A chip packaging line moves 300 mm wafers, taped into steel film frames, between tape mounter, dicing saw, cleaner and die bonder. Its frames are a custom size, smaller than the usual 380 mm ones, so stock cassettes do not fit. The line needs an open wafer frame cassette for 15 frames.

One person carries it full in one hand and sets it on a machine's elevator, where a gripper draws out and returns each frame through the front. Frames must stay in on the way, and securing them may not involve loose parts. The top wafer needs shielding from falling particles, but must stay visible, and the shield may not hold static charge. Cassettes wait in stacks and are washed in deionised water. Grease and rust are not allowed.

| Need (mm) | Target or limit |
|---|---|
| Volume | 500 a year |
| Factory cost; tooling | €400 each; €5,000 in all |
| Frame (given) | 346 over four flats, 434 over round corners, bore 320, 1.5 thick |
| 15 frames with wafers | 82 N |
| Slots (given by elevator) | pitch 8.6 ± 0.05; lowest shelf 32.7 ± 0.1 above table |
| Elevator nest (given) | body 358 wide, 372 deep; 0.5 free all round while the elevator moves |
| Height, ready to stack | 220 at most |
| Empty mass | 5 kg at most |
| Frame play | 1 to 2.5 across in total; 3 endways when secured |
| Frame arriving high or low | 0.5 accepted |
| Securing and freeing | 10 N at most; 50 free beside, 30 in front |
| Lifting strength | three times the full weight |
| Full, tipped mouth down | no frame out, no lasting bend |
| Stack | three full; each within 1 of the one below |
| Feet | flat within 0.2 |
| Washing | 60 °C |

## Design

**Six millimetres a side**

The nest allows 358 mm and the frame takes 346, so each side has 6 mm between the frame's flat and the outside world. I give the frame 1 mm of play a side, which puts the groove floors 348 apart and leaves 5 mm of wall behind them. Grooves 7 mm deep then make each side plate 12 mm thick. The frame rests on 6 mm of rib, or 5 mm when pushed to the other side. The ribs end 334 apart, outside the 320 bore, so they stay clear of the free film.

At a pitch of 8.6 I cut the grooves 6.5 high. That leaves ribs of 2.1 and 5 mm of air over a 1.5 mm frame. A rib carries under 3 N, so strength is no issue. The ribs taper over the first 20 mm. Where the bevelled mouth lets the frame in, the taper is still 0.64 deep, enough for a frame 0.5 low.

An extruded comb profile would be the cheap way to make the sides. But the shelves span 14 × 8.6 = 120 mm, and an extrusion wanders by tenths over that height, so every groove would need milling anyway. Moulds for two large plastic sides would break the €5,000 tooling limit. I mill both plates from stress-relieved 6061-T6, with all grooves and seats from one zero, and anodise them. In steel, one plate alone would weigh over 4 kg.

A full back wall would add mass and hold water. Instead, an upright bar at each rear corner, 18 × 10 × 150, is let into the plate and reaches 11 mm inside it. Its 2.5 mm bevel lies almost along the frame's round corner, which slopes at 46° there. Two M3 screws from the rear edge hold each bar, in the solid lands above and below the grooves.

**One leg in front of fifteen frames**

A hinged door across the mouth would sweep 334 mm in front, where I have 30. A rod dropped in from above must be lifted some 120 mm to clear the frames, and is then a loose part. I choose a wire bail that turns on an upright axis in the right plate's nose, with one leg passing all 15 frames.

The front flat ends 43.5 mm inward of that axis, so a 46 mm arm puts the leg 2.5 mm inside its end. The bail swings out, round the front edge and in, 267° in all. Its outer edge runs at 48 mm, which needs 44 mm beside the body and 27 in front. Open, the leg lies in a slit in the outer face.

The lower arm sits in a detent under the nose, open or shut, and a spring on the upper stem lifts it there. Pressing the top arm 2.8 mm frees it. The spring has 0.4 mm wire, 3.6 mean diameter and 6 coils, so about 0.8 N/mm. It is squeezed 2.3 mm at rest and 5.1 pressed: 1.8 N rising to 4.1 N.

Tipping sets the wire size. With the mouth down, 82 N × 46 mm = 3.8 N·m, and only the lower arm's detent resists it. The arm leaves the nose 1.6 thick and 5.5 wide, a modulus of 8.2 mm³, so it sees about 460 MPa. Half-hard 301 wire, 4 mm, yields near 760 and can still be pressed flat for the arms. The detent's edge is 7.5 mm from the axis and takes 3,770 / 7.5 = 500 N. The lower stem takes about 460 N. Annealed 304 leaves little margin there, so both stems are turned from 17-4PH.

**A hand over the middle**

Fixed handles need some 35 mm for fingers over the top edges and would pass the 220 mm height, and handles on the sides would foul the nest. So the handles fold into a tray that bridges the plates. One central loop would let the cassette swing like a pail. I use two U loops, pivoted 60 mm apart, whose grips meet over the middle at about 105°. The hand then steadies the tilt. The frames sit 10 mm behind centre, so the full cassette leans slightly towards its stops.

At 4.6 kg empty it weighs 127 N full, and three times that is 380 N, or 190 N a loop. A wide hand takes some 95 mm even without a glove. Legs 78 mm apart would be 17 too close for it, and a hand that only half fits may drop the full cassette on someone's feet, so I leave 115 between them. The loop is 8 mm 304 rod, 123 between leg centres: 190 × 123 / 4 = 5.8 N·m over 50 mm³ gives 116 MPa. Each leg turns on a bought 3 mm dowel, pressed through a rail and a rib that stand 15 mm apart.

The bridge is 143 wide and 12 high, with a 2 mm floor, two 4 mm rails and two 9 mm ribs. The ribs are cut away where the grips lie. That is the weak section: 190 N × 75 mm = 14 N·m over about 310 mm³, some 46 MPa. Milling this tray from solid would turn most of the block into chips. So it is extruded, with a die still to be priced against the €5,000 for tooling, and the ribs' ends take the four M5 screws. The floor runs on as a 3 mm tongue into each plate. Two 20 × 6 flat bars, sunk in blind pockets, tie the feet.

**Lid and stack**

The lid is 4 mm clear antistatic polycarbonate, routed from sheet and notched where the lock's leg stands. Heated by 40 K it outgrows the aluminium by about 0.6 mm, so I do not clamp it. It has 0.5 mm free at each side, and four M4 set screws stand in its edge recesses, 0.2 off their floors.

For stacking, plate edges carry the weight. A 5 mm stainless pin in each top edge enters a vee in the foot above, with 0.25 mm of play. The vees open inward, so they drain.

**Putting it together**

Pins and stops go into the plates first. The bail slips over the right nose, then the spring goes in, then both stems with threadlocker. The handles are pinned into the bridge. Bars and bridge are screwed to the right plate, then the left plate closes the frame. The screws are tightened on a flat table, because the tongues have 0.4 mm of height play and the table must level the feet. The lid slides in from the rear. Screws and dowels are bought.

**Against the brief**

- Frame size and side play: met, 2 mm in total.
- Pitch, lowest shelf: drawn at 8.6 and 32.7; the tolerances are to be tested with a gauge on each plate.
- Nest: met; body 358 × 372, and the open leg can stand about 0.3 proud with its play.
- Height: met, 197.5 over the pins.
- Mass: met, 4.6 kg.
- Endways play: met; 0.7 at the leg, and up to 2.6 at the far front corner, since the frame can also turn in its grooves.
- Frame 0.5 high or low: met, 0.6.
- Securing: met with the frames pushed home, about 4 N, with 44 mm beside and 27 in front. The force with frames leaning on the leg is still to be worked out.
- Lifting: met by calculation at 380 N. The dowels see the most, 95 N × 15 mm / 4 over 2.65 mm³ = 134 MPa, against about 205 for 304.
- Mouth down: to be tested. The leg's top may give some 9 mm, which still keeps the frames inside, but the 500 N could mark the detent, so the pressure on its edge must be worked out before release.
- Stack of three: met; 0.25 mm at the pins, under 0.6 at the corners.
- Feet: to be tested after assembly.
- Shielding: met; the lid covers the whole 300 mm wafer, and its notch stays 26 outside it.
- Washing, static: not met yet; to be tested after two changes. Materials and lid play are chosen for 60 °C. The bridge's tray needs drain holes, which aren't in the model yet, and the lid, lying on insulating anodising, needs a path to earth.
- Grease, rust: no grease is called for; the metals are anodised aluminium and stainless steel, with rust to be tested in the wash.
- Cost and tooling: not costed. The extruded bridge, the paired parts, the bought dowels and the absence of moulds serve them.

Some weak spots remain. Behind the slit only 1 mm of wall remains at each groove. Frames leaning on the leg bind it, so they must be pushed home before pressing. Past upright, a single loop can fall across onto the other one, and must be laid back by hand. The bridge hides the middle of the top wafer, which shows for 68 mm in front of it and 88 behind. Whether that is visible enough stays open: the buyer must be asked, and if not, the bridge needs a window.

design.py (build123d, millimetres) builds the pieces and their assembly, and ends with product, the parts list, where each made piece names the folder of its shop programs. Its other words: bodies: what moves as one, the first standing still; joins: how the copies of a body hold; joints: a tree, each at 0 in the pose drawn; after: joints that move first; holds_by: the pair that keeps a setting, or hand, or load; stops: copies that meet at the end of a range; springs: their two ends; order: each copy with the way it comes from, and how far; show: about six seconds of the product at work; carries: the load of its use; yearly: how many are made in a year; spec: the ratings, loads, sizes and flows of such a product; turn: leaves its place by turning.

FILE: design.py
"""Wafer frame cassette, 15 slots: folding handles, dust plate and a swinging wire lock."""
from math import asin, atan, degrees, radians, sin, sqrt, tan

from build123d import *


WIDTH, DEPTH, HEIGHT, PLATE = 358, 372, 192.5, 12
INNER = WIDTH / 2 - PLATE
FRONT, REAR = -DEPTH / 2, DEPTH / 2
CORNER_R, BEVEL, STEP_BEVEL = 1.5, 4, 1
CLEARANCE = {3: 3.4, 5: 5.5}
TAP_DRILL = {2.5: 2.05, 3: 2.5, 4: 3.3, 5: 4.2}
CAP_HEAD = {3: 5.5, 5: 8.5}  # ISO 4762
COUNTERBORE = {3: (6, 3.5), 5: (9.5, 5.5)}
SUNK_HEAD, COUNTERSINK = 6.72, 7  # ISO 10642 M3

# This body is narrower than the standard film frame, 380 over the flats. Its wafers ride on a custom frame,
# a steel ring with four long flats, nearly square, from which slots and stops are laid out.
FRAME_FLATS, FRAME_D, FRAME_BORE, FRAME_T = 346, 434, 320, 1.5
FRAME_PLAY = 1  # at each side
FRAMES_N = 82  # the weight of 15 frames with their wafers

SLOTS, PITCH, FIRST_SLOT, SLOT_W = 15, 8.6, 32.7, 6.5
SLOT_DEEP = FRAME_FLATS / 2 + FRAME_PLAY - INNER
LEAD_IN, LEAD_L = 0.8, 20  # each rib's nose is a straight taper, above and below, that runs past the bevel

DUST_Z, DUST_GROOVE_W, DUST_GROOVE_DEEP = 168.5, 10, 9
DUST_W, DUST_L, DUST_T, DUST_R, DUST_NOTCH_X = 351, 352, 4, 4, 125
SET_SCREW, SET_SCREW_L, SET_SCREW_MOUTH = 4, 16, 4.6
SET_SCREW_Y = {-1: (-152, 146), 1: (-94, 146)}  # left plate, right plate
# The set screws stand in recesses of the sheet, a quarter turn off their floors: it is captive, and free to grow.
RECESS_W, RECESS_DEEP, TIP_PLAY = 5, 2, 0.2
SET_SCREW_Z = DUST_Z + DUST_T - RECESS_DEEP + TIP_PLAY + SET_SCREW_L

PIN_D, PIN_PROUD, PIN_CHAMFER = 5, 5, 0.6
PIN_SUNK, PIN_PRESS, PIN_KNURL = 8, 0.016, 6
SOCKET_H = 10
SOCKET_R, SOCKET_FLARE, SOCKET_CHAMFER = PIN_D / 2 + 0.25, 20, 1.5  # it leads the pin below to a seat
TAG_HOLE, TAG_Y, TAG_Z = 4, 67, 15.5  # goes right through the right plate

BAR_W, BAR_T, BAR_R, BAR_Y, BAR_Z = 20, 6, 2.5, (-60, 90), 7
BAR_SUNK, SEAT_PLAY = 9, 0.2  # each end sits in a blind pocket
BAR_SCREW, BAR_SCREW_L, BAR_SCREW_X = 3, 10, 4.5  # screwed from below
BAR_SCREW_HOLE = BAR_SCREW_L + 2

BRIDGE_W, BRIDGE_H, RAIL, BRIDGE_R = 143, 12, 4, 1
FLOOR = 2
RIB_W, RIB_Y, RIB_GAP = 9, 48, (92, 142)
BRIDGE_Z = HEIGHT - BRIDGE_H
TONGUE_L, TONGUE_T, TONGUE_PLAY = 3, FLOOR, 0.4  # the extruded floor runs on into a groove in each plate
BRIDGE_SCREW = 5
BRIDGE_SCREW_L, BRIDGE_THREAD, BRIDGE_DRILLED = 16, 12, 15

HANDLE_D, HANDLE_W, HANDLE_L, HANDLE_R = 8, 123, 97, 12  # on the rod's centre line; a wide hand fits between the legs
HANDLE_TAIL, HANDLE_CHAMFER = 3.5, 1.5
HANDLE_HOLE = 3.2
PIVOT_X, PIVOT_Z, PIVOT_D, PIVOT_L, PIVOT_MOUTH = 30, 7, 3, 28, 4.4
PIVOT_HOLE = 2.98  # reamed under size, a press fit on the ISO 2338 m6 pin
REST = PIVOT_Z - HANDLE_D / 2  # the folded grips lie on what is left of the ribs

# The lock turns in the right plate's nose; its x counts from the plate's inner face.
NOSE_Y, NOSE_BOTTOM, NOSE_TOP = -114, 16, 167.5
SKIRT_Z = 14.5  # behind the shut detent the nose reaches lower, and stops the pressed lock
LOCK_X, LOCK_Y, ARM, ARM_Z = 7.5, -165, 46, 175.5
WIRE = 4  # one stout gauge throughout, which bears all 15 frames with the mouth down
WIRE_R = 1.5 * WIRE
FLAT_L, FLAT_TAIL, ARM_W, ARM_NECK = 36, 3, 6, 4.2  # both arms are pressed flat, then trimmed to a taper
FLAT_T, FLAT_W, FLAT_BLEND = 0.4 * WIRE, 1.96 * WIRE, 1.2 * WIRE
TAIL_CHAMFER = 1  # clears the round corners of the detents
DETENT_PLAY, DETENT_DEEP, DETENT_L, STROKE = 0.05, 2.5, 12, 2.8
DETENT_Z = NOSE_BOTTOM + DETENT_DEEP
LOWER_ARM_Z = DETENT_Z - FLAT_T / 2
RELIEF_Z, RELIEF_R = 24, 6  # room for the open lock's lower bend
SLIT_W = WIRE + 1  # the open lock's leg lies flush in the outer face
LOCK_SKEW = round(degrees(asin((PLATE - WIRE / 2 - LOCK_X) / ARM)), 2)
SLIT_Y = LOCK_Y + ARM

# The bail runs on two shoulder screws, set with threadlocker: the upper head keeps it on, the lower ends its stroke.
STEM_D, STEM_FIT, STEM_L, ARM_HOLE = 3, 0.02, 10, 3.05
STEM_HEAD, STEM_HEAD_H, STEM_SLOT, STEM_SLOT_DEEP, STEM_CHAMFER = 4.5, 1.2, 1, 0.6, 0.3  # stands proud
STEM_THREAD, STEM_PITCH, STEM_THREAD_L, STEM_NECK, STEM_NECK_L = 2.5, 0.45, 4.7, 1.9, 0.9
STEM_SUNK, STEM_TAPPED, STEM_DRILLED = 1, 5.4, 6.1
UPPER_SEAT, LOWER_SEAT = NOSE_TOP - STEM_SUNK, DETENT_Z - FLAT_T - STROKE + STEM_L
SPRING_D, SPRING_WIRE, SPRING_COILS, SPRING_FREE = 4, 0.4, 6, 9.5  # free length
SPRING_L = ARM_Z - FLAT_T / 2 - NOSE_TOP

FRAME_Y = LOCK_Y + WIRE / 2 + FRAME_FLATS / 2
STOP_W, STOP_T, STOP_L, STOP_BEVEL, STOP_Z = 18, 10, 150, 2.5, 93
STOP_TIP = INNER + SLOT_DEEP - STOP_W
STOP_Y = FRAME_Y + sqrt((FRAME_D / 2) ** 2 - STOP_TIP ** 2) - STOP_BEVEL + STOP_T / 2
STOP_SCREW, STOP_SCREW_L, STOP_THREAD, STOP_DRILLED = 3, 20, 7, 8  # screwed from the rear edge
STOP_SCREW_X, STOP_SCREW_SPAN = 4, 142
STOP_SCREW_Z = (STOP_Z - STOP_SCREW_SPAN / 2, STOP_Z + STOP_SCREW_SPAN / 2)

# Outlines run anticlockwise; each corner has its radius.
LEFT_OUTLINE = [(FRONT, 0, CORNER_R), (REAR, 0, CORNER_R), (REAR, HEIGHT, CORNER_R), (FRONT, HEIGHT, CORNER_R)]
RIGHT_OUTLINE = [(NOSE_Y, 0, CORNER_R), (REAR, 0, CORNER_R), (REAR, HEIGHT, CORNER_R), (NOSE_Y, HEIGHT, CORNER_R),
                 (NOSE_Y, NOSE_TOP, 0), (FRONT, NOSE_TOP, CORNER_R), (FRONT, NOSE_BOTTOM, CORNER_R),
                 (LOCK_Y - WIRE / 2, NOSE_BOTTOM, 0), (LOCK_Y + WIRE / 2, SKIRT_Z, 0), (NOSE_Y, SKIRT_Z, 0)]
RELIEF_OUTLINE = [(x, y, RELIEF_R) for x, y in [
    (LOCK_X - ARM_W / 2, LOCK_Y + DETENT_L), (2 * PLATE, LOCK_Y + DETENT_L),
    (2 * PLATE, NOSE_Y), (LOCK_X - ARM_W / 2, NOSE_Y)]]
DUST_OUTLINE = [(x, y, DUST_R) for x, y in [
    (-DUST_W / 2, -DUST_L / 2), (DUST_NOTCH_X, -DUST_L / 2), (DUST_NOTCH_X, NOSE_Y),
    (DUST_W / 2, NOSE_Y), (DUST_W / 2, DUST_L / 2), (-DUST_W / 2, DUST_L / 2)]]

SIDES = (-1, 1)
ABOVE = (Align.CENTER, Align.CENTER, Align.MIN)
BELOW = (Align.CENTER, Align.CENTER, Align.MAX)


def rounded(outline):
    with BuildSketch(mode=Mode.PRIVATE) as shape:
        Polygon(*[corner[:2] for corner in outline], align=None)
        for u, v, radius in outline:
            if radius:
                fillet(shape.vertices().sort_by_distance((u, v, 0))[0], radius)
    return shape.sketch


def slot_outline(run_out):
    """A frame slot, from its shelf up, with a flared mouth."""
    mouth, throat, end = FRONT - run_out, FRONT + LEAD_L, REAR + run_out
    flare = LEAD_IN * (throat - mouth) / LEAD_L
    return [(mouth, -flare), (throat, 0), (end, 0), (end, SLOT_W), (throat, SLOT_W), (mouth, SLOT_W + flare)]


def socket_outline(run_out, radius=SOCKET_R):
    """A vee from the inner face, with its round root under the stacking pin."""
    apex = PLATE / 2 + radius / sin(radians(SOCKET_FLARE))
    half = (apex + run_out) * tan(radians(SOCKET_FLARE))
    return [(-run_out, -half, 0), (apex, 0, radius), (-run_out, half, 0)]


def arm_edge(y):
    """Half the width of a lock arm, y from its pivot."""
    return (ARM_W - (ARM_W - ARM_NECK) * (y + FLAT_TAIL) / (FLAT_L + FLAT_BLEND)) / 2


def detent_outline():
    """The lower arm's bed, closed behind its tail so that it takes the arm one way round only."""
    half = [(arm_edge(y) + DETENT_PLAY, y, TAIL_CHAMFER) for y in (-FLAT_TAIL - SEAT_PLAY, DETENT_L + RELIEF_R)]
    return half + [(-x, y, radius) for x, y, radius in reversed(half)]


def side_plate(outline, set_screw_y):
    """What both plates share: inner face at x = 0, outer face at x = PLATE."""
    with BuildPart() as plate:
        with BuildSketch(Plane.YZ):
            add(rounded(outline))
        extrude(amount=PLATE)
        # bevelled mouth
        with BuildSketch():
            Polygon((0, FRONT), (BEVEL, FRONT), (0, FRONT + BEVEL), align=None)
        extrude(amount=HEIGHT, mode=Mode.SUBTRACT)
        # frame slots, and the rear stop's seat across them
        with BuildSketch(Plane.YZ):
            with Locations(*[(0, FIRST_SLOT + i * PITCH) for i in range(SLOTS)]):
                Polygon(*slot_outline(0), align=None)
            with Locations((STOP_Y - SEAT_PLAY, DUST_Z / 2)):
                Rectangle(STOP_T + 2 * SEAT_PLAY, DUST_Z)
        extrude(amount=SLOT_DEEP, mode=Mode.SUBTRACT)
        # dust plate groove
        with BuildSketch(Plane.YZ), Locations((0, DUST_Z + DUST_GROOVE_W / 2)):
            Rectangle(DEPTH, DUST_GROOVE_W)
        extrude(amount=DUST_GROOVE_DEEP, mode=Mode.SUBTRACT)
        # groove for the bridge's tongue
        with BuildSketch(Plane.YZ), Locations((0, BRIDGE_Z + (TONGUE_T + TONGUE_PLAY) / 2)):
            SlotCenterToCenter(BRIDGE_W, TONGUE_T + TONGUE_PLAY)
        extrude(amount=TONGUE_L + SEAT_PLAY, mode=Mode.SUBTRACT)
        # bar pockets
        with BuildSketch(Plane.YZ), Locations(*[(y, BAR_Z + SEAT_PLAY) for y in BAR_Y]):
            RectangleRounded(BAR_W + 2 * SEAT_PLAY, BAR_T + 2 * SEAT_PLAY, BAR_R)
        extrude(amount=BAR_SUNK + SEAT_PLAY, mode=Mode.SUBTRACT)
        # stacking socket
        with BuildSketch():
            add(rounded(socket_outline(0)))
        extrude(amount=SOCKET_H, mode=Mode.SUBTRACT)
        with BuildSketch():
            add(rounded(socket_outline(PLATE, SOCKET_R + SOCKET_CHAMFER)))
        extrude(amount=SOCKET_CHAMFER, taper=45, mode=Mode.SUBTRACT)
        # top edge: stacking pin and set screws
        with Locations((PLATE / 2, 0, HEIGHT)):
            Hole(PIN_D / 2, PIN_SUNK)
        with Locations(*[(PLATE / 2, y, HEIGHT) for y in set_screw_y]):
            CounterSinkHole(SET_SCREW / 2, SET_SCREW_MOUTH / 2, SET_SCREW_L, 90)
        # screws for bridge, bars and stop
        with Locations(*[Location((PLATE, s * RIB_Y, HEIGHT - BRIDGE_H / 2), (0, 90, 0)) for s in SIDES]):
            bore, deep = COUNTERBORE[BRIDGE_SCREW]
            CounterBoreHole(CLEARANCE[BRIDGE_SCREW] / 2, bore / 2, deep, PLATE)
        with Locations(*[Location((BAR_SCREW_X, y, 0), (180, 0, 0)) for y in BAR_Y]):
            CounterSinkHole(CLEARANCE[BAR_SCREW] / 2, COUNTERSINK / 2, BAR_SCREW_HOLE, 90)
        with Locations(*[Location((STOP_SCREW_X, REAR, z), (-90, 0, 0)) for z in STOP_SCREW_Z]):
            bore, deep = COUNTERBORE[STOP_SCREW]
            CounterBoreHole(CLEARANCE[STOP_SCREW] / 2, bore / 2, deep, REAR - STOP_Y)
    return plate.part


def make_left_plate():
    return mirror(side_plate(LEFT_OUTLINE, SET_SCREW_Y[-1]), Plane.YZ)


def make_right_plate():
    blank = side_plate(RIGHT_OUTLINE, SET_SCREW_Y[1])
    with BuildPart() as plate:
        add(blank)
        # eased edges of the steps above and below the nose
        for low, high in ((0, SKIRT_Z), (DUST_Z, HEIGHT)):
            with BuildSketch(Plane.XY.offset(low)):
                Polygon((0, NOSE_Y), (STEP_BEVEL, NOSE_Y), (0, NOSE_Y + STEP_BEVEL), align=None)
            extrude(amount=high - low, mode=Mode.SUBTRACT)
        # round-bottomed slit for the leg
        with BuildSketch(), Locations((PLATE, SLIT_Y)):
            SlotOverall(2 * WIRE, SLIT_W)
        extrude(amount=NOSE_TOP, mode=Mode.SUBTRACT)
        # the skirt stays on the inner side only
        with Locations((LOCK_X, FRONT)):
            Box(PLATE, SLIT_Y - FRONT, NOSE_BOTTOM, align=Align.MIN, mode=Mode.SUBTRACT)
        # detents, open and shut
        with BuildSketch(), Locations(*[Location((LOCK_X, LOCK_Y), angle) for angle in (-LOCK_SKEW, 90)]):
            add(rounded(detent_outline()))
        extrude(amount=DETENT_Z, mode=Mode.SUBTRACT)
        extrude(rounded(RELIEF_OUTLINE), amount=RELIEF_Z, mode=Mode.SUBTRACT)
        # each stem has a seat with a thread behind it
        with Locations((LOCK_X, LOCK_Y, UPPER_SEAT), Location((LOCK_X, LOCK_Y, LOWER_SEAT), (180, 0, 0))):
            Cylinder(STEM_D / 2, STEM_L, align=ABOVE, mode=Mode.SUBTRACT)
            Hole(STEM_THREAD / 2, STEM_TAPPED)
            Hole(TAP_DRILL[STEM_THREAD] / 2, STEM_DRILLED)
        with Locations(Location((PLATE, TAG_Y, TAG_Z), (0, 90, 0))):
            Hole(TAG_HOLE / 2)
    return plate.part


def bridge_section():
    """The extruded tray: a floor, two rails and two ribs."""
    edge, rib_in, rib_out = BRIDGE_W / 2, RIB_Y - RIB_W / 2, RIB_Y + RIB_W / 2
    root = REST - FLOOR
    half = [(edge, 0, root), (edge, BRIDGE_H, BRIDGE_R), (edge - RAIL, BRIDGE_H, BRIDGE_R), (edge - RAIL, FLOOR, root),
            (rib_out, FLOOR, root), (rib_out, BRIDGE_H, BRIDGE_R), (rib_in, BRIDGE_H, BRIDGE_R), (rib_in, FLOOR, root)]
    return half + [(-y, z, radius) for y, z, radius in reversed(half)]


def make_bridge():
    with BuildPart() as bridge:
        with BuildSketch(Plane.YZ):
            add(rounded(bridge_section()))
        extrude(amount=INNER + TONGUE_L, both=True)
        with Locations(*[(s * (INNER + TONGUE_L / 2), 0, TONGUE_T) for s in SIDES]):
            Box(TONGUE_L, BRIDGE_W, BRIDGE_H, align=ABOVE, mode=Mode.SUBTRACT)
        # the ribs give way to grips and fingers
        with Locations(*[(s * sum(RIB_GAP) / 2, t * RIB_Y, REST) for s in SIDES for t in SIDES]):
            Box(RIB_GAP[1] - RIB_GAP[0], RIB_W, BRIDGE_H, align=ABOVE, mode=Mode.SUBTRACT)
        for s in SIDES:
            with Locations(*[Location((s * INNER, t * RIB_Y, BRIDGE_H / 2), (0, s * 90, 0)) for t in SIDES]):
                Hole(BRIDGE_SCREW / 2, BRIDGE_THREAD)
                Hole(TAP_DRILL[BRIDGE_SCREW] / 2, BRIDGE_DRILLED)
            with Locations(*[Location((t * PIVOT_X, s * BRIDGE_W / 2, PIVOT_Z), (-s * 90, 0, 0)) for t in SIDES]):
                CounterSinkHole(PIVOT_HOLE / 2, PIVOT_MOUTH / 2, BRIDGE_W / 2, 90)
    return bridge.part


def make_bottom_bar():
    with BuildPart() as bar:
        with BuildSketch(Plane.YZ):
            RectangleRounded(BAR_W, BAR_T, BAR_R)
        extrude(amount=INNER + BAR_SUNK, both=True)
        with GridLocations(2 * (INNER + BAR_SCREW_X), 0, 2, 1):
            Hole(BAR_SCREW / 2)
    return bar.part


def make_rear_stop():
    """Its back, at x = 0, lies level with the slots' floors; turned over, it serves the other side."""
    with BuildPart() as stop:
        Box(STOP_W, STOP_T, STOP_L, align=(Align.MAX, Align.CENTER, Align.CENTER))
        chamfer(stop.edges().filter_by(Axis.Z).group_by(Axis.X)[0], STOP_BEVEL)
        with Locations(*[Location((STOP_SCREW_X - SLOT_DEEP, STOP_T / 2, z - STOP_Z), (-90, 0, 0))
                         for z in STOP_SCREW_Z]):
            Hole(STOP_SCREW / 2, STOP_THREAD)
            Hole(TAP_DRILL[STOP_SCREW] / 2, STOP_DRILLED)
    return stop.part


def make_dust_plate():
    with BuildPart() as sheet:
        extrude(rounded(DUST_OUTLINE), amount=DUST_T)
        with BuildSketch(Plane.XY.offset(DUST_T)):
            with Locations(*[(s * WIDTH / 2, y) for s in SIDES for y in SET_SCREW_Y[s]]):
                SlotCenterToCenter(PLATE, RECESS_W)
        extrude(amount=-RECESS_DEEP, mode=Mode.SUBTRACT)
    return sheet.part


def make_handle():
    """Its pivot is the y axis."""
    half = HANDLE_W / 2
    with BuildPart() as handle:
        with BuildLine() as path:
            FilletPolyline((-HANDLE_TAIL, -half), (HANDLE_L, -half), (HANDLE_L, half), (-HANDLE_TAIL, half),
                           radius=HANDLE_R)
        with BuildSketch(Plane(path.line @ 0, z_dir=path.line % 0)):
            Circle(HANDLE_D / 2)
        sweep()
        chamfer(handle.edges().group_by(Axis.X)[0], HANDLE_CHAMFER)
        with Locations(Rot(90, 0, 0)):
            Hole(HANDLE_HOLE / 2)
    return handle.part


def make_lock_bail():
    """Its pivot is the z axis, and its arms point along y."""
    flat_end = FLAT_L - FLAT_TAIL
    neck, corner = flat_end + FLAT_BLEND, TAIL_CHAMFER - FLAT_TAIL
    edge = [(arm_edge(corner) - TAIL_CHAMFER, -FLAT_TAIL), (arm_edge(corner), corner), (ARM_NECK / 2, neck),
            (ARM_NECK / 2, ARM + WIRE)]
    with BuildPart() as bail:
        with BuildLine(Plane.YZ):
            FilletPolyline((neck, ARM_Z), (ARM, ARM_Z), (ARM, LOWER_ARM_Z), (neck, LOWER_ARM_Z), radius=WIRE_R)
        with BuildSketch(Plane.XZ.offset(-neck)), Locations((0, ARM_Z)):
            Circle(WIRE / 2)
        sweep()
        for z in (ARM_Z, LOWER_ARM_Z):
            with BuildSketch(Plane.XZ.offset(-flat_end)) as flat, Locations((0, z)):
                Rectangle(FLAT_W, FLAT_T)
            extrude(amount=FLAT_L)
            with BuildSketch(Plane.XZ.offset(-neck), mode=Mode.PRIVATE) as wire, Locations((0, z)):
                Circle(WIRE / 2)
            loft([flat.sketch, wire.sketch])
        # trimmed edges and eyes
        with BuildSketch():
            Polygon(*edge, *[(-x, y) for x, y in reversed(edge)], align=None)
            Circle(ARM_HOLE / 2, mode=Mode.SUBTRACT)
        extrude(amount=HEIGHT, mode=Mode.INTERSECT)
    return bail.part


def make_lock_stem():
    """A slotted shoulder screw; its shoulder seats on z = 0."""
    with BuildPart() as stem:
        Cylinder((STEM_D - STEM_FIT) / 2, STEM_L, align=ABOVE)
        Cylinder(STEM_NECK / 2, STEM_NECK_L, align=BELOW)
        with Locations((0, 0, -STEM_NECK_L)):
            Cylinder(STEM_THREAD / 2, STEM_THREAD_L - STEM_NECK_L, align=BELOW)
        with Locations((0, 0, STEM_L)):
            Cylinder(STEM_HEAD / 2, STEM_HEAD_H, align=ABOVE)
        rims = stem.edges().sort_by(Axis.Z)
        chamfer([rims[0], rims[-1]], STEM_CHAMFER)
        with Locations((0, 0, STEM_L + STEM_HEAD_H)):
            Box(STEM_HEAD, STEM_SLOT, STEM_SLOT_DEEP, align=BELOW, mode=Mode.SUBTRACT)
    return stem.part


def make_lock_spring():
    with BuildPart() as spring:
        Cylinder(SPRING_D / 2, SPRING_L, align=ABOVE)
        Hole(SPRING_D / 2 - SPRING_WIRE)
    return spring.part


def make_stacking_pin():
    with BuildPart() as pin:
        Cylinder((PIN_D + PIN_PRESS) / 2, PIN_SUNK + PIN_PROUD, align=ABOVE)
        chamfer(pin.edges().filter_by(GeomType.CIRCLE), PIN_CHAMFER)
    return pin.part


def make_handle_pin():
    # ISO 2338
    with BuildPart() as pin:
        Cylinder(PIVOT_D / 2, PIVOT_L, align=ABOVE)
        chamfer(pin.edges().filter_by(GeomType.CIRCLE), 0.1 * PIVOT_D)
    return pin.part


def make_screw(d, length, key, head=None):
    """A socket screw with a cap head, a sunk head or none."""
    with BuildPart() as screw:
        Cylinder(d / 2, length, align=BELOW)
        chamfer(screw.edges().sort_by(Axis.Z)[0], 0.12 * d)
        if head == "cap":
            Cylinder(CAP_HEAD[d] / 2, d, align=ABOVE)
            chamfer(screw.edges().sort_by(Axis.Z)[-1], 0.08 * d)
        if head == "sunk":
            Cone(d / 2, SUNK_HEAD / 2, (SUNK_HEAD - d) / 2, align=BELOW)
        with BuildSketch(screw.faces().sort_by(Axis.Z)[-1]):
            RegularPolygon(key / 2, 6, major_radius=False)
        extrude(amount=-0.55 * d, mode=Mode.SUBTRACT)
    return screw.part


if __name__ == "__main__":
    bar, stop, handle = make_bottom_bar(), make_rear_stop(), make_handle()
    pin, pivot, stem = make_stacking_pin(), make_handle_pin(), make_lock_stem()
    bridge_screw = make_screw(BRIDGE_SCREW, BRIDGE_SCREW_L, 4, "cap")
    stop_screw = make_screw(STOP_SCREW, STOP_SCREW_L, 2.5, "cap")
    bar_screw = make_screw(BAR_SCREW, BAR_SCREW_L, 2, "sunk")
    set_screw = make_screw(SET_SCREW, SET_SCREW_L, 2)
    lock = Pos(INNER + LOCK_X, LOCK_Y)
    assembly = Compound(children=[
        Location((-INNER, 0, 0)) * make_left_plate(),  # Left plate-1
        Location((INNER, 0, 0)) * make_right_plate(),  # Right plate-1
        Location((0, 0, BRIDGE_Z)) * make_bridge(),  # Bridge-1
        *[Location((0, y, BAR_Z)) * bar for y in BAR_Y],  # Bottom bar
        Location((-INNER - SLOT_DEEP, STOP_Y, STOP_Z), (0, 180, 0)) * stop,  # Rear stop-1
        Location((INNER + SLOT_DEEP, STOP_Y, STOP_Z)) * stop,  # Rear stop-2
        Location((0, 0, DUST_Z)) * make_dust_plate(),  # Dust plate-1
        Location((-PIVOT_X, 0, BRIDGE_Z + PIVOT_Z), (0, 0, 180)) * handle,  # Handle-1
        Location((PIVOT_X, 0, BRIDGE_Z + PIVOT_Z)) * handle,  # Handle-2
        lock * Rot(0, 0, -LOCK_SKEW) * make_lock_bail(),  # Lock bail-1
        lock * Pos(0, 0, UPPER_SEAT) * stem,  # Lock stem-1
        lock * Location((0, 0, LOWER_SEAT), (180, 0, 0)) * stem,  # Lock stem-2
        lock * Pos(0, 0, NOSE_TOP) * make_lock_spring(),  # Lock spring-1
        *[Location((s * (INNER + PLATE / 2), 0, HEIGHT - PIN_SUNK)) * pin for s in SIDES],  # Stacking pin
        *[Location((s * PIVOT_X, t * BRIDGE_W / 2, BRIDGE_Z + PIVOT_Z), (t * 90, 0, 0)) * pivot
          for s in SIDES for t in SIDES],  # Handle pin
        *[Location((s * (WIDTH / 2 - COUNTERBORE[BRIDGE_SCREW][1]), t * RIB_Y, HEIGHT - BRIDGE_H / 2), (0, s * 90, 0))
          * bridge_screw for s in SIDES for t in SIDES],  # Bridge screw
        *[Location((s * (INNER + BAR_SCREW_X), y, (COUNTERSINK - SUNK_HEAD) / 2), (180, 0, 0)) * bar_screw
          for s in SIDES for y in BAR_Y],  # Bar screw
        *[Location((s * (INNER + STOP_SCREW_X), REAR - COUNTERBORE[STOP_SCREW][1], z), (-90, 0, 0)) * stop_screw
          for s in SIDES for z in STOP_SCREW_Z],  # Stop screw
        *[Location((s * (INNER + PLATE / 2), y, SET_SCREW_Z)) * set_screw
          for s in SIDES for y in SET_SCREW_Y[s]],  # Set screw
    ])

HANDLE_CARRY = 90 + int(degrees(asin((PIVOT_X - HANDLE_D / 2) / HANDLE_L)))  # both grips in one hand
HANDLE_OVER = round(180 - 2 * degrees(atan(HANDLE_D / 2 / (2 * PIVOT_X - HANDLE_TAIL + HANDLE_CHAMFER))), 1)
LOCK_SHUT = 270 - LOCK_SKEW
LOCK_STOP = round(LOCK_SHUT + degrees(DETENT_PLAY / LOCK_X), 1)  # the lower arm meets the skirt, under its detent
LOCK_AT = [INNER + LOCK_X, LOCK_Y]
ALUMINIUM = {"material": "aluminium 6061-T6", "finish": "anodised aluminium"}
STAINLESS = {"material": "stainless steel 304", "finish": "stainless steel"}
SPRING_STEEL = {"material": "stainless spring steel 301", "finish": "stainless steel"}

product = {
    "name": "12-inch wafer frame cassette, 15 slots",
    "yearly": 500,
    "pieces": {
        "Left plate": {"folder": "left_plate", **ALUMINIUM},
        "Right plate": {"folder": "right_plate", **ALUMINIUM, "threads": [
            {"male": False, "d": STEM_THREAD, "pitch": STEM_PITCH, "from": [LOCK_X, LOCK_Y, z],
             "to": [LOCK_X, LOCK_Y, z + s * STEM_TAPPED]} for s, z in zip(SIDES, (UPPER_SEAT, LOWER_SEAT))]},
        "Bridge": {"folder": "bridge", **ALUMINIUM},
        "Bottom bar": {"folder": "bottom_bar", **ALUMINIUM},
        "Rear stop": {"folder": "rear_stop", **ALUMINIUM},
        "Dust plate": {"folder": "dust_plate", "material": "PC ESD", "finish": "#b9a5a2 clear plastic"},
        "Handle": {"folder": "handle", **STAINLESS},
        "Lock bail": {"folder": "lock_bail", **SPRING_STEEL},
        "Lock stem": {"folder": "lock_stem", **STAINLESS, "material": "stainless steel 17-4PH", "threads": [
            {"male": True, "d": STEM_THREAD, "pitch": STEM_PITCH, "from": [0, 0, -STEM_NECK_L],
             "to": [0, 0, -STEM_THREAD_L]}]},
        "Lock spring": {"folder": "lock_spring", **SPRING_STEEL},
        "Stacking pin": {"folder": "stacking_pin", **STAINLESS},
        "Handle pin": {"bought": f"ISO2338 {PIVOT_D}x{PIVOT_L}", **STAINLESS, "finish": "blackened steel"},
        "Bridge screw": {"bought": f"ISO4762 M{BRIDGE_SCREW}x{BRIDGE_SCREW_L}", **STAINLESS},
        "Bar screw": {"bought": f"ISO10642 M{BAR_SCREW}x{BAR_SCREW_L}", **STAINLESS},
        "Stop screw": {"bought": f"ISO4762 M{STOP_SCREW}x{STOP_SCREW_L}", **STAINLESS},
        "Set screw": {"bought": f"ISO4026 M{SET_SCREW}x{SET_SCREW_L}", **STAINLESS},
    },
    "bodies": {"frame": [], "left handle": ["Handle-1"], "right handle": ["Handle-2"], "lock": ["Lock bail-1"]},
    "joins": [["Stacking pin-1", "Left plate-1", "press"], ["Stacking pin-2", "Right plate-1", "press"],
              *[[f"Handle pin-{n}", "Bridge-1", "press"] for n in (1, 2, 3, 4)]],
    "joints": [
        {"name": "left handle", "type": "hinge", "on": "frame", "moves": "left handle", "holds_by": "hand",
         "at": [-PIVOT_X, 0, BRIDGE_Z + PIVOT_Z], "axis": [0, 1, 0], "range": [0, HANDLE_OVER]},
        {"name": "right handle", "type": "hinge", "on": "frame", "moves": "right handle", "holds_by": "hand",
         "at": [PIVOT_X, 0, BRIDGE_Z + PIVOT_Z], "axis": [0, -1, 0], "range": [0, HANDLE_OVER]},
        {"name": "lock", "type": "turn-slide", "on": "frame", "moves": "lock",
         "at": [*LOCK_AT, NOSE_TOP], "axis": [0, 0, -1], "range": {"slide": [0, STROKE], "turn": [0, LOCK_STOP]},
         "after": {"lock.slide": STROKE}, "holds_by": ["Lock bail-1", "Right plate-1"]},
    ],
    "stops": [
        {"joint": "left handle", "at": 0, "between": ["Handle-1", "Bridge-1"]},
        {"joint": "left handle", "at": HANDLE_OVER, "between": ["Handle-1", "Handle-2"]},
        {"joint": "right handle", "at": 0, "between": ["Handle-2", "Bridge-1"]},
        {"joint": "right handle", "at": HANDLE_OVER, "between": ["Handle-2", "Handle-1"]},
        {"joint": "lock.slide", "at": 0, "between": ["Lock bail-1", "Right plate-1"]},
        {"joint": "lock.slide", "at": STROKE, "between": ["Lock bail-1", "Lock stem-2"]},
        {"joint": "lock.turn", "at": 0, "between": ["Lock bail-1", "Right plate-1"]},
        {"joint": "lock.turn", "at": LOCK_STOP, "between": ["Lock bail-1", "Right plate-1"]},
    ],
    "springs": [{"copy": "Lock spring-1", "from": ["frame", [*LOCK_AT, NOSE_TOP]],
                 "to": ["lock", [*LOCK_AT, NOSE_TOP + SPRING_L]]}],
    "order": [
        {"put": ["Right plate-1"]},
        {"put": ["Stacking pin-2"], "from": [0, 0, 1], "travel": 15},
        {"put": ["Rear stop-2"], "from": [-1, 0, 0], "travel": 20},
        {"put": ["Stop screw-3", "Stop screw-4"], "from": [0, 1, 0], "travel": 30},
        {"put": ["Lock bail-1"], "path": [[0, 0, -STROKE], [20, 0, 0]]},
        {"put": ["Lock spring-1"], "from": [1, 0, 0], "travel": 15},
        {"put": ["Lock stem-1"], "from": [0, 0, 1], "travel": 20},
        {"put": ["Lock stem-2"], "from": [0, 0, -1], "travel": 20},
        {"put": ["Bottom bar-1", "Bottom bar-2"], "from": [-1, 0, 0], "travel": 20},
        {"put": ["Bar screw-3", "Bar screw-4"], "from": [0, 0, -1], "travel": 15},
        {"group": "top", "steps": [
            {"put": ["Bridge-1"]},
            {"put": ["Handle-1", "Handle-2"], "from": [0, 0, 1], "travel": 20},
            {"put": ["Handle pin-1", "Handle pin-3"], "from": [0, -1, 0], "travel": 35},
            {"put": ["Handle pin-2", "Handle pin-4"], "from": [0, 1, 0], "travel": 35}]},
        {"put": ["@top"], "from": [-1, 0, 0], "travel": 20},
        {"put": ["Bridge screw-3", "Bridge screw-4"], "from": [1, 0, 0], "travel": 30},
        {"group": "left side", "steps": [
            {"put": ["Left plate-1"]},
            {"put": ["Stacking pin-1"], "from": [0, 0, 1], "travel": 15},
            {"put": ["Rear stop-1"], "from": [1, 0, 0], "travel": 20},
            {"put": ["Stop screw-1", "Stop screw-2"], "from": [0, 1, 0], "travel": 30}]},
        {"put": ["@left side"], "from": [-1, 0, 0], "travel": 30},
        {"put": ["Bridge screw-1", "Bridge screw-2"], "from": [-1, 0, 0], "travel": 30},
        {"put": ["Bar screw-1", "Bar screw-2"], "from": [0, 0, -1], "travel": 15},
        {"put": ["Dust plate-1"], "from": [0, 1, 0], "travel": DEPTH},
        {"put": [f"Set screw-{n}" for n in (1, 2, 3, 4)], "from": [0, 0, 1], "travel": 25},
    ],
    "show": [
        {"move": {"lock.slide": STROKE}, "seconds": 0.3},
        {"move": {"lock.turn": LOCK_SHUT}, "seconds": 1.3},
        {"move": {"lock.slide": 0}, "seconds": 0.3},
        {"move": {"left handle": HANDLE_CARRY, "right handle": HANDLE_CARRY}, "seconds": 1.4},
        {"move": {"left handle": 0, "right handle": 0}, "seconds": 1.2},
        {"move": {"lock.slide": STROKE}, "seconds": 0.3},
        {"move": {"lock.turn": 0}, "seconds": 1.2},
        {"move": {"lock.slide": 0}, "seconds": 0.3},
    ],
    "carries": [{"on": ["Left plate-1", "Right plate-1"], "newtons": 340}],  # its frames and two full cassettes
    "spec": {
        "size": [WIDTH, DEPTH, HEIGHT + PIN_PROUD], "grams": 4600, "wafer": 300, "range_c": [15, 60],
        "frame": {"flats": FRAME_FLATS, "outside": FRAME_D, "bore": FRAME_BORE, "thick": FRAME_T},
        "mates": [["Left plate-1", f"frame slots for a custom frame, {FRAME_FLATS} over the flats"]],
        # the handles bear three times a full cassette, 127 N; stops and lock bear all frames, tipped on end
        "loads": [*[{"on": f"Handle-{n}", "newtons": 190, "way": [0, 0, 1]} for n in (1, 2)],
                  *[{"on": f"Rear stop-{n}", "newtons": FRAMES_N / 2, "way": [0, 1, 0]} for n in (1, 2)],
                  {"joint": "lock.turn", "newton_metres": FRAMES_N * ARM / 1000}],
    },
}
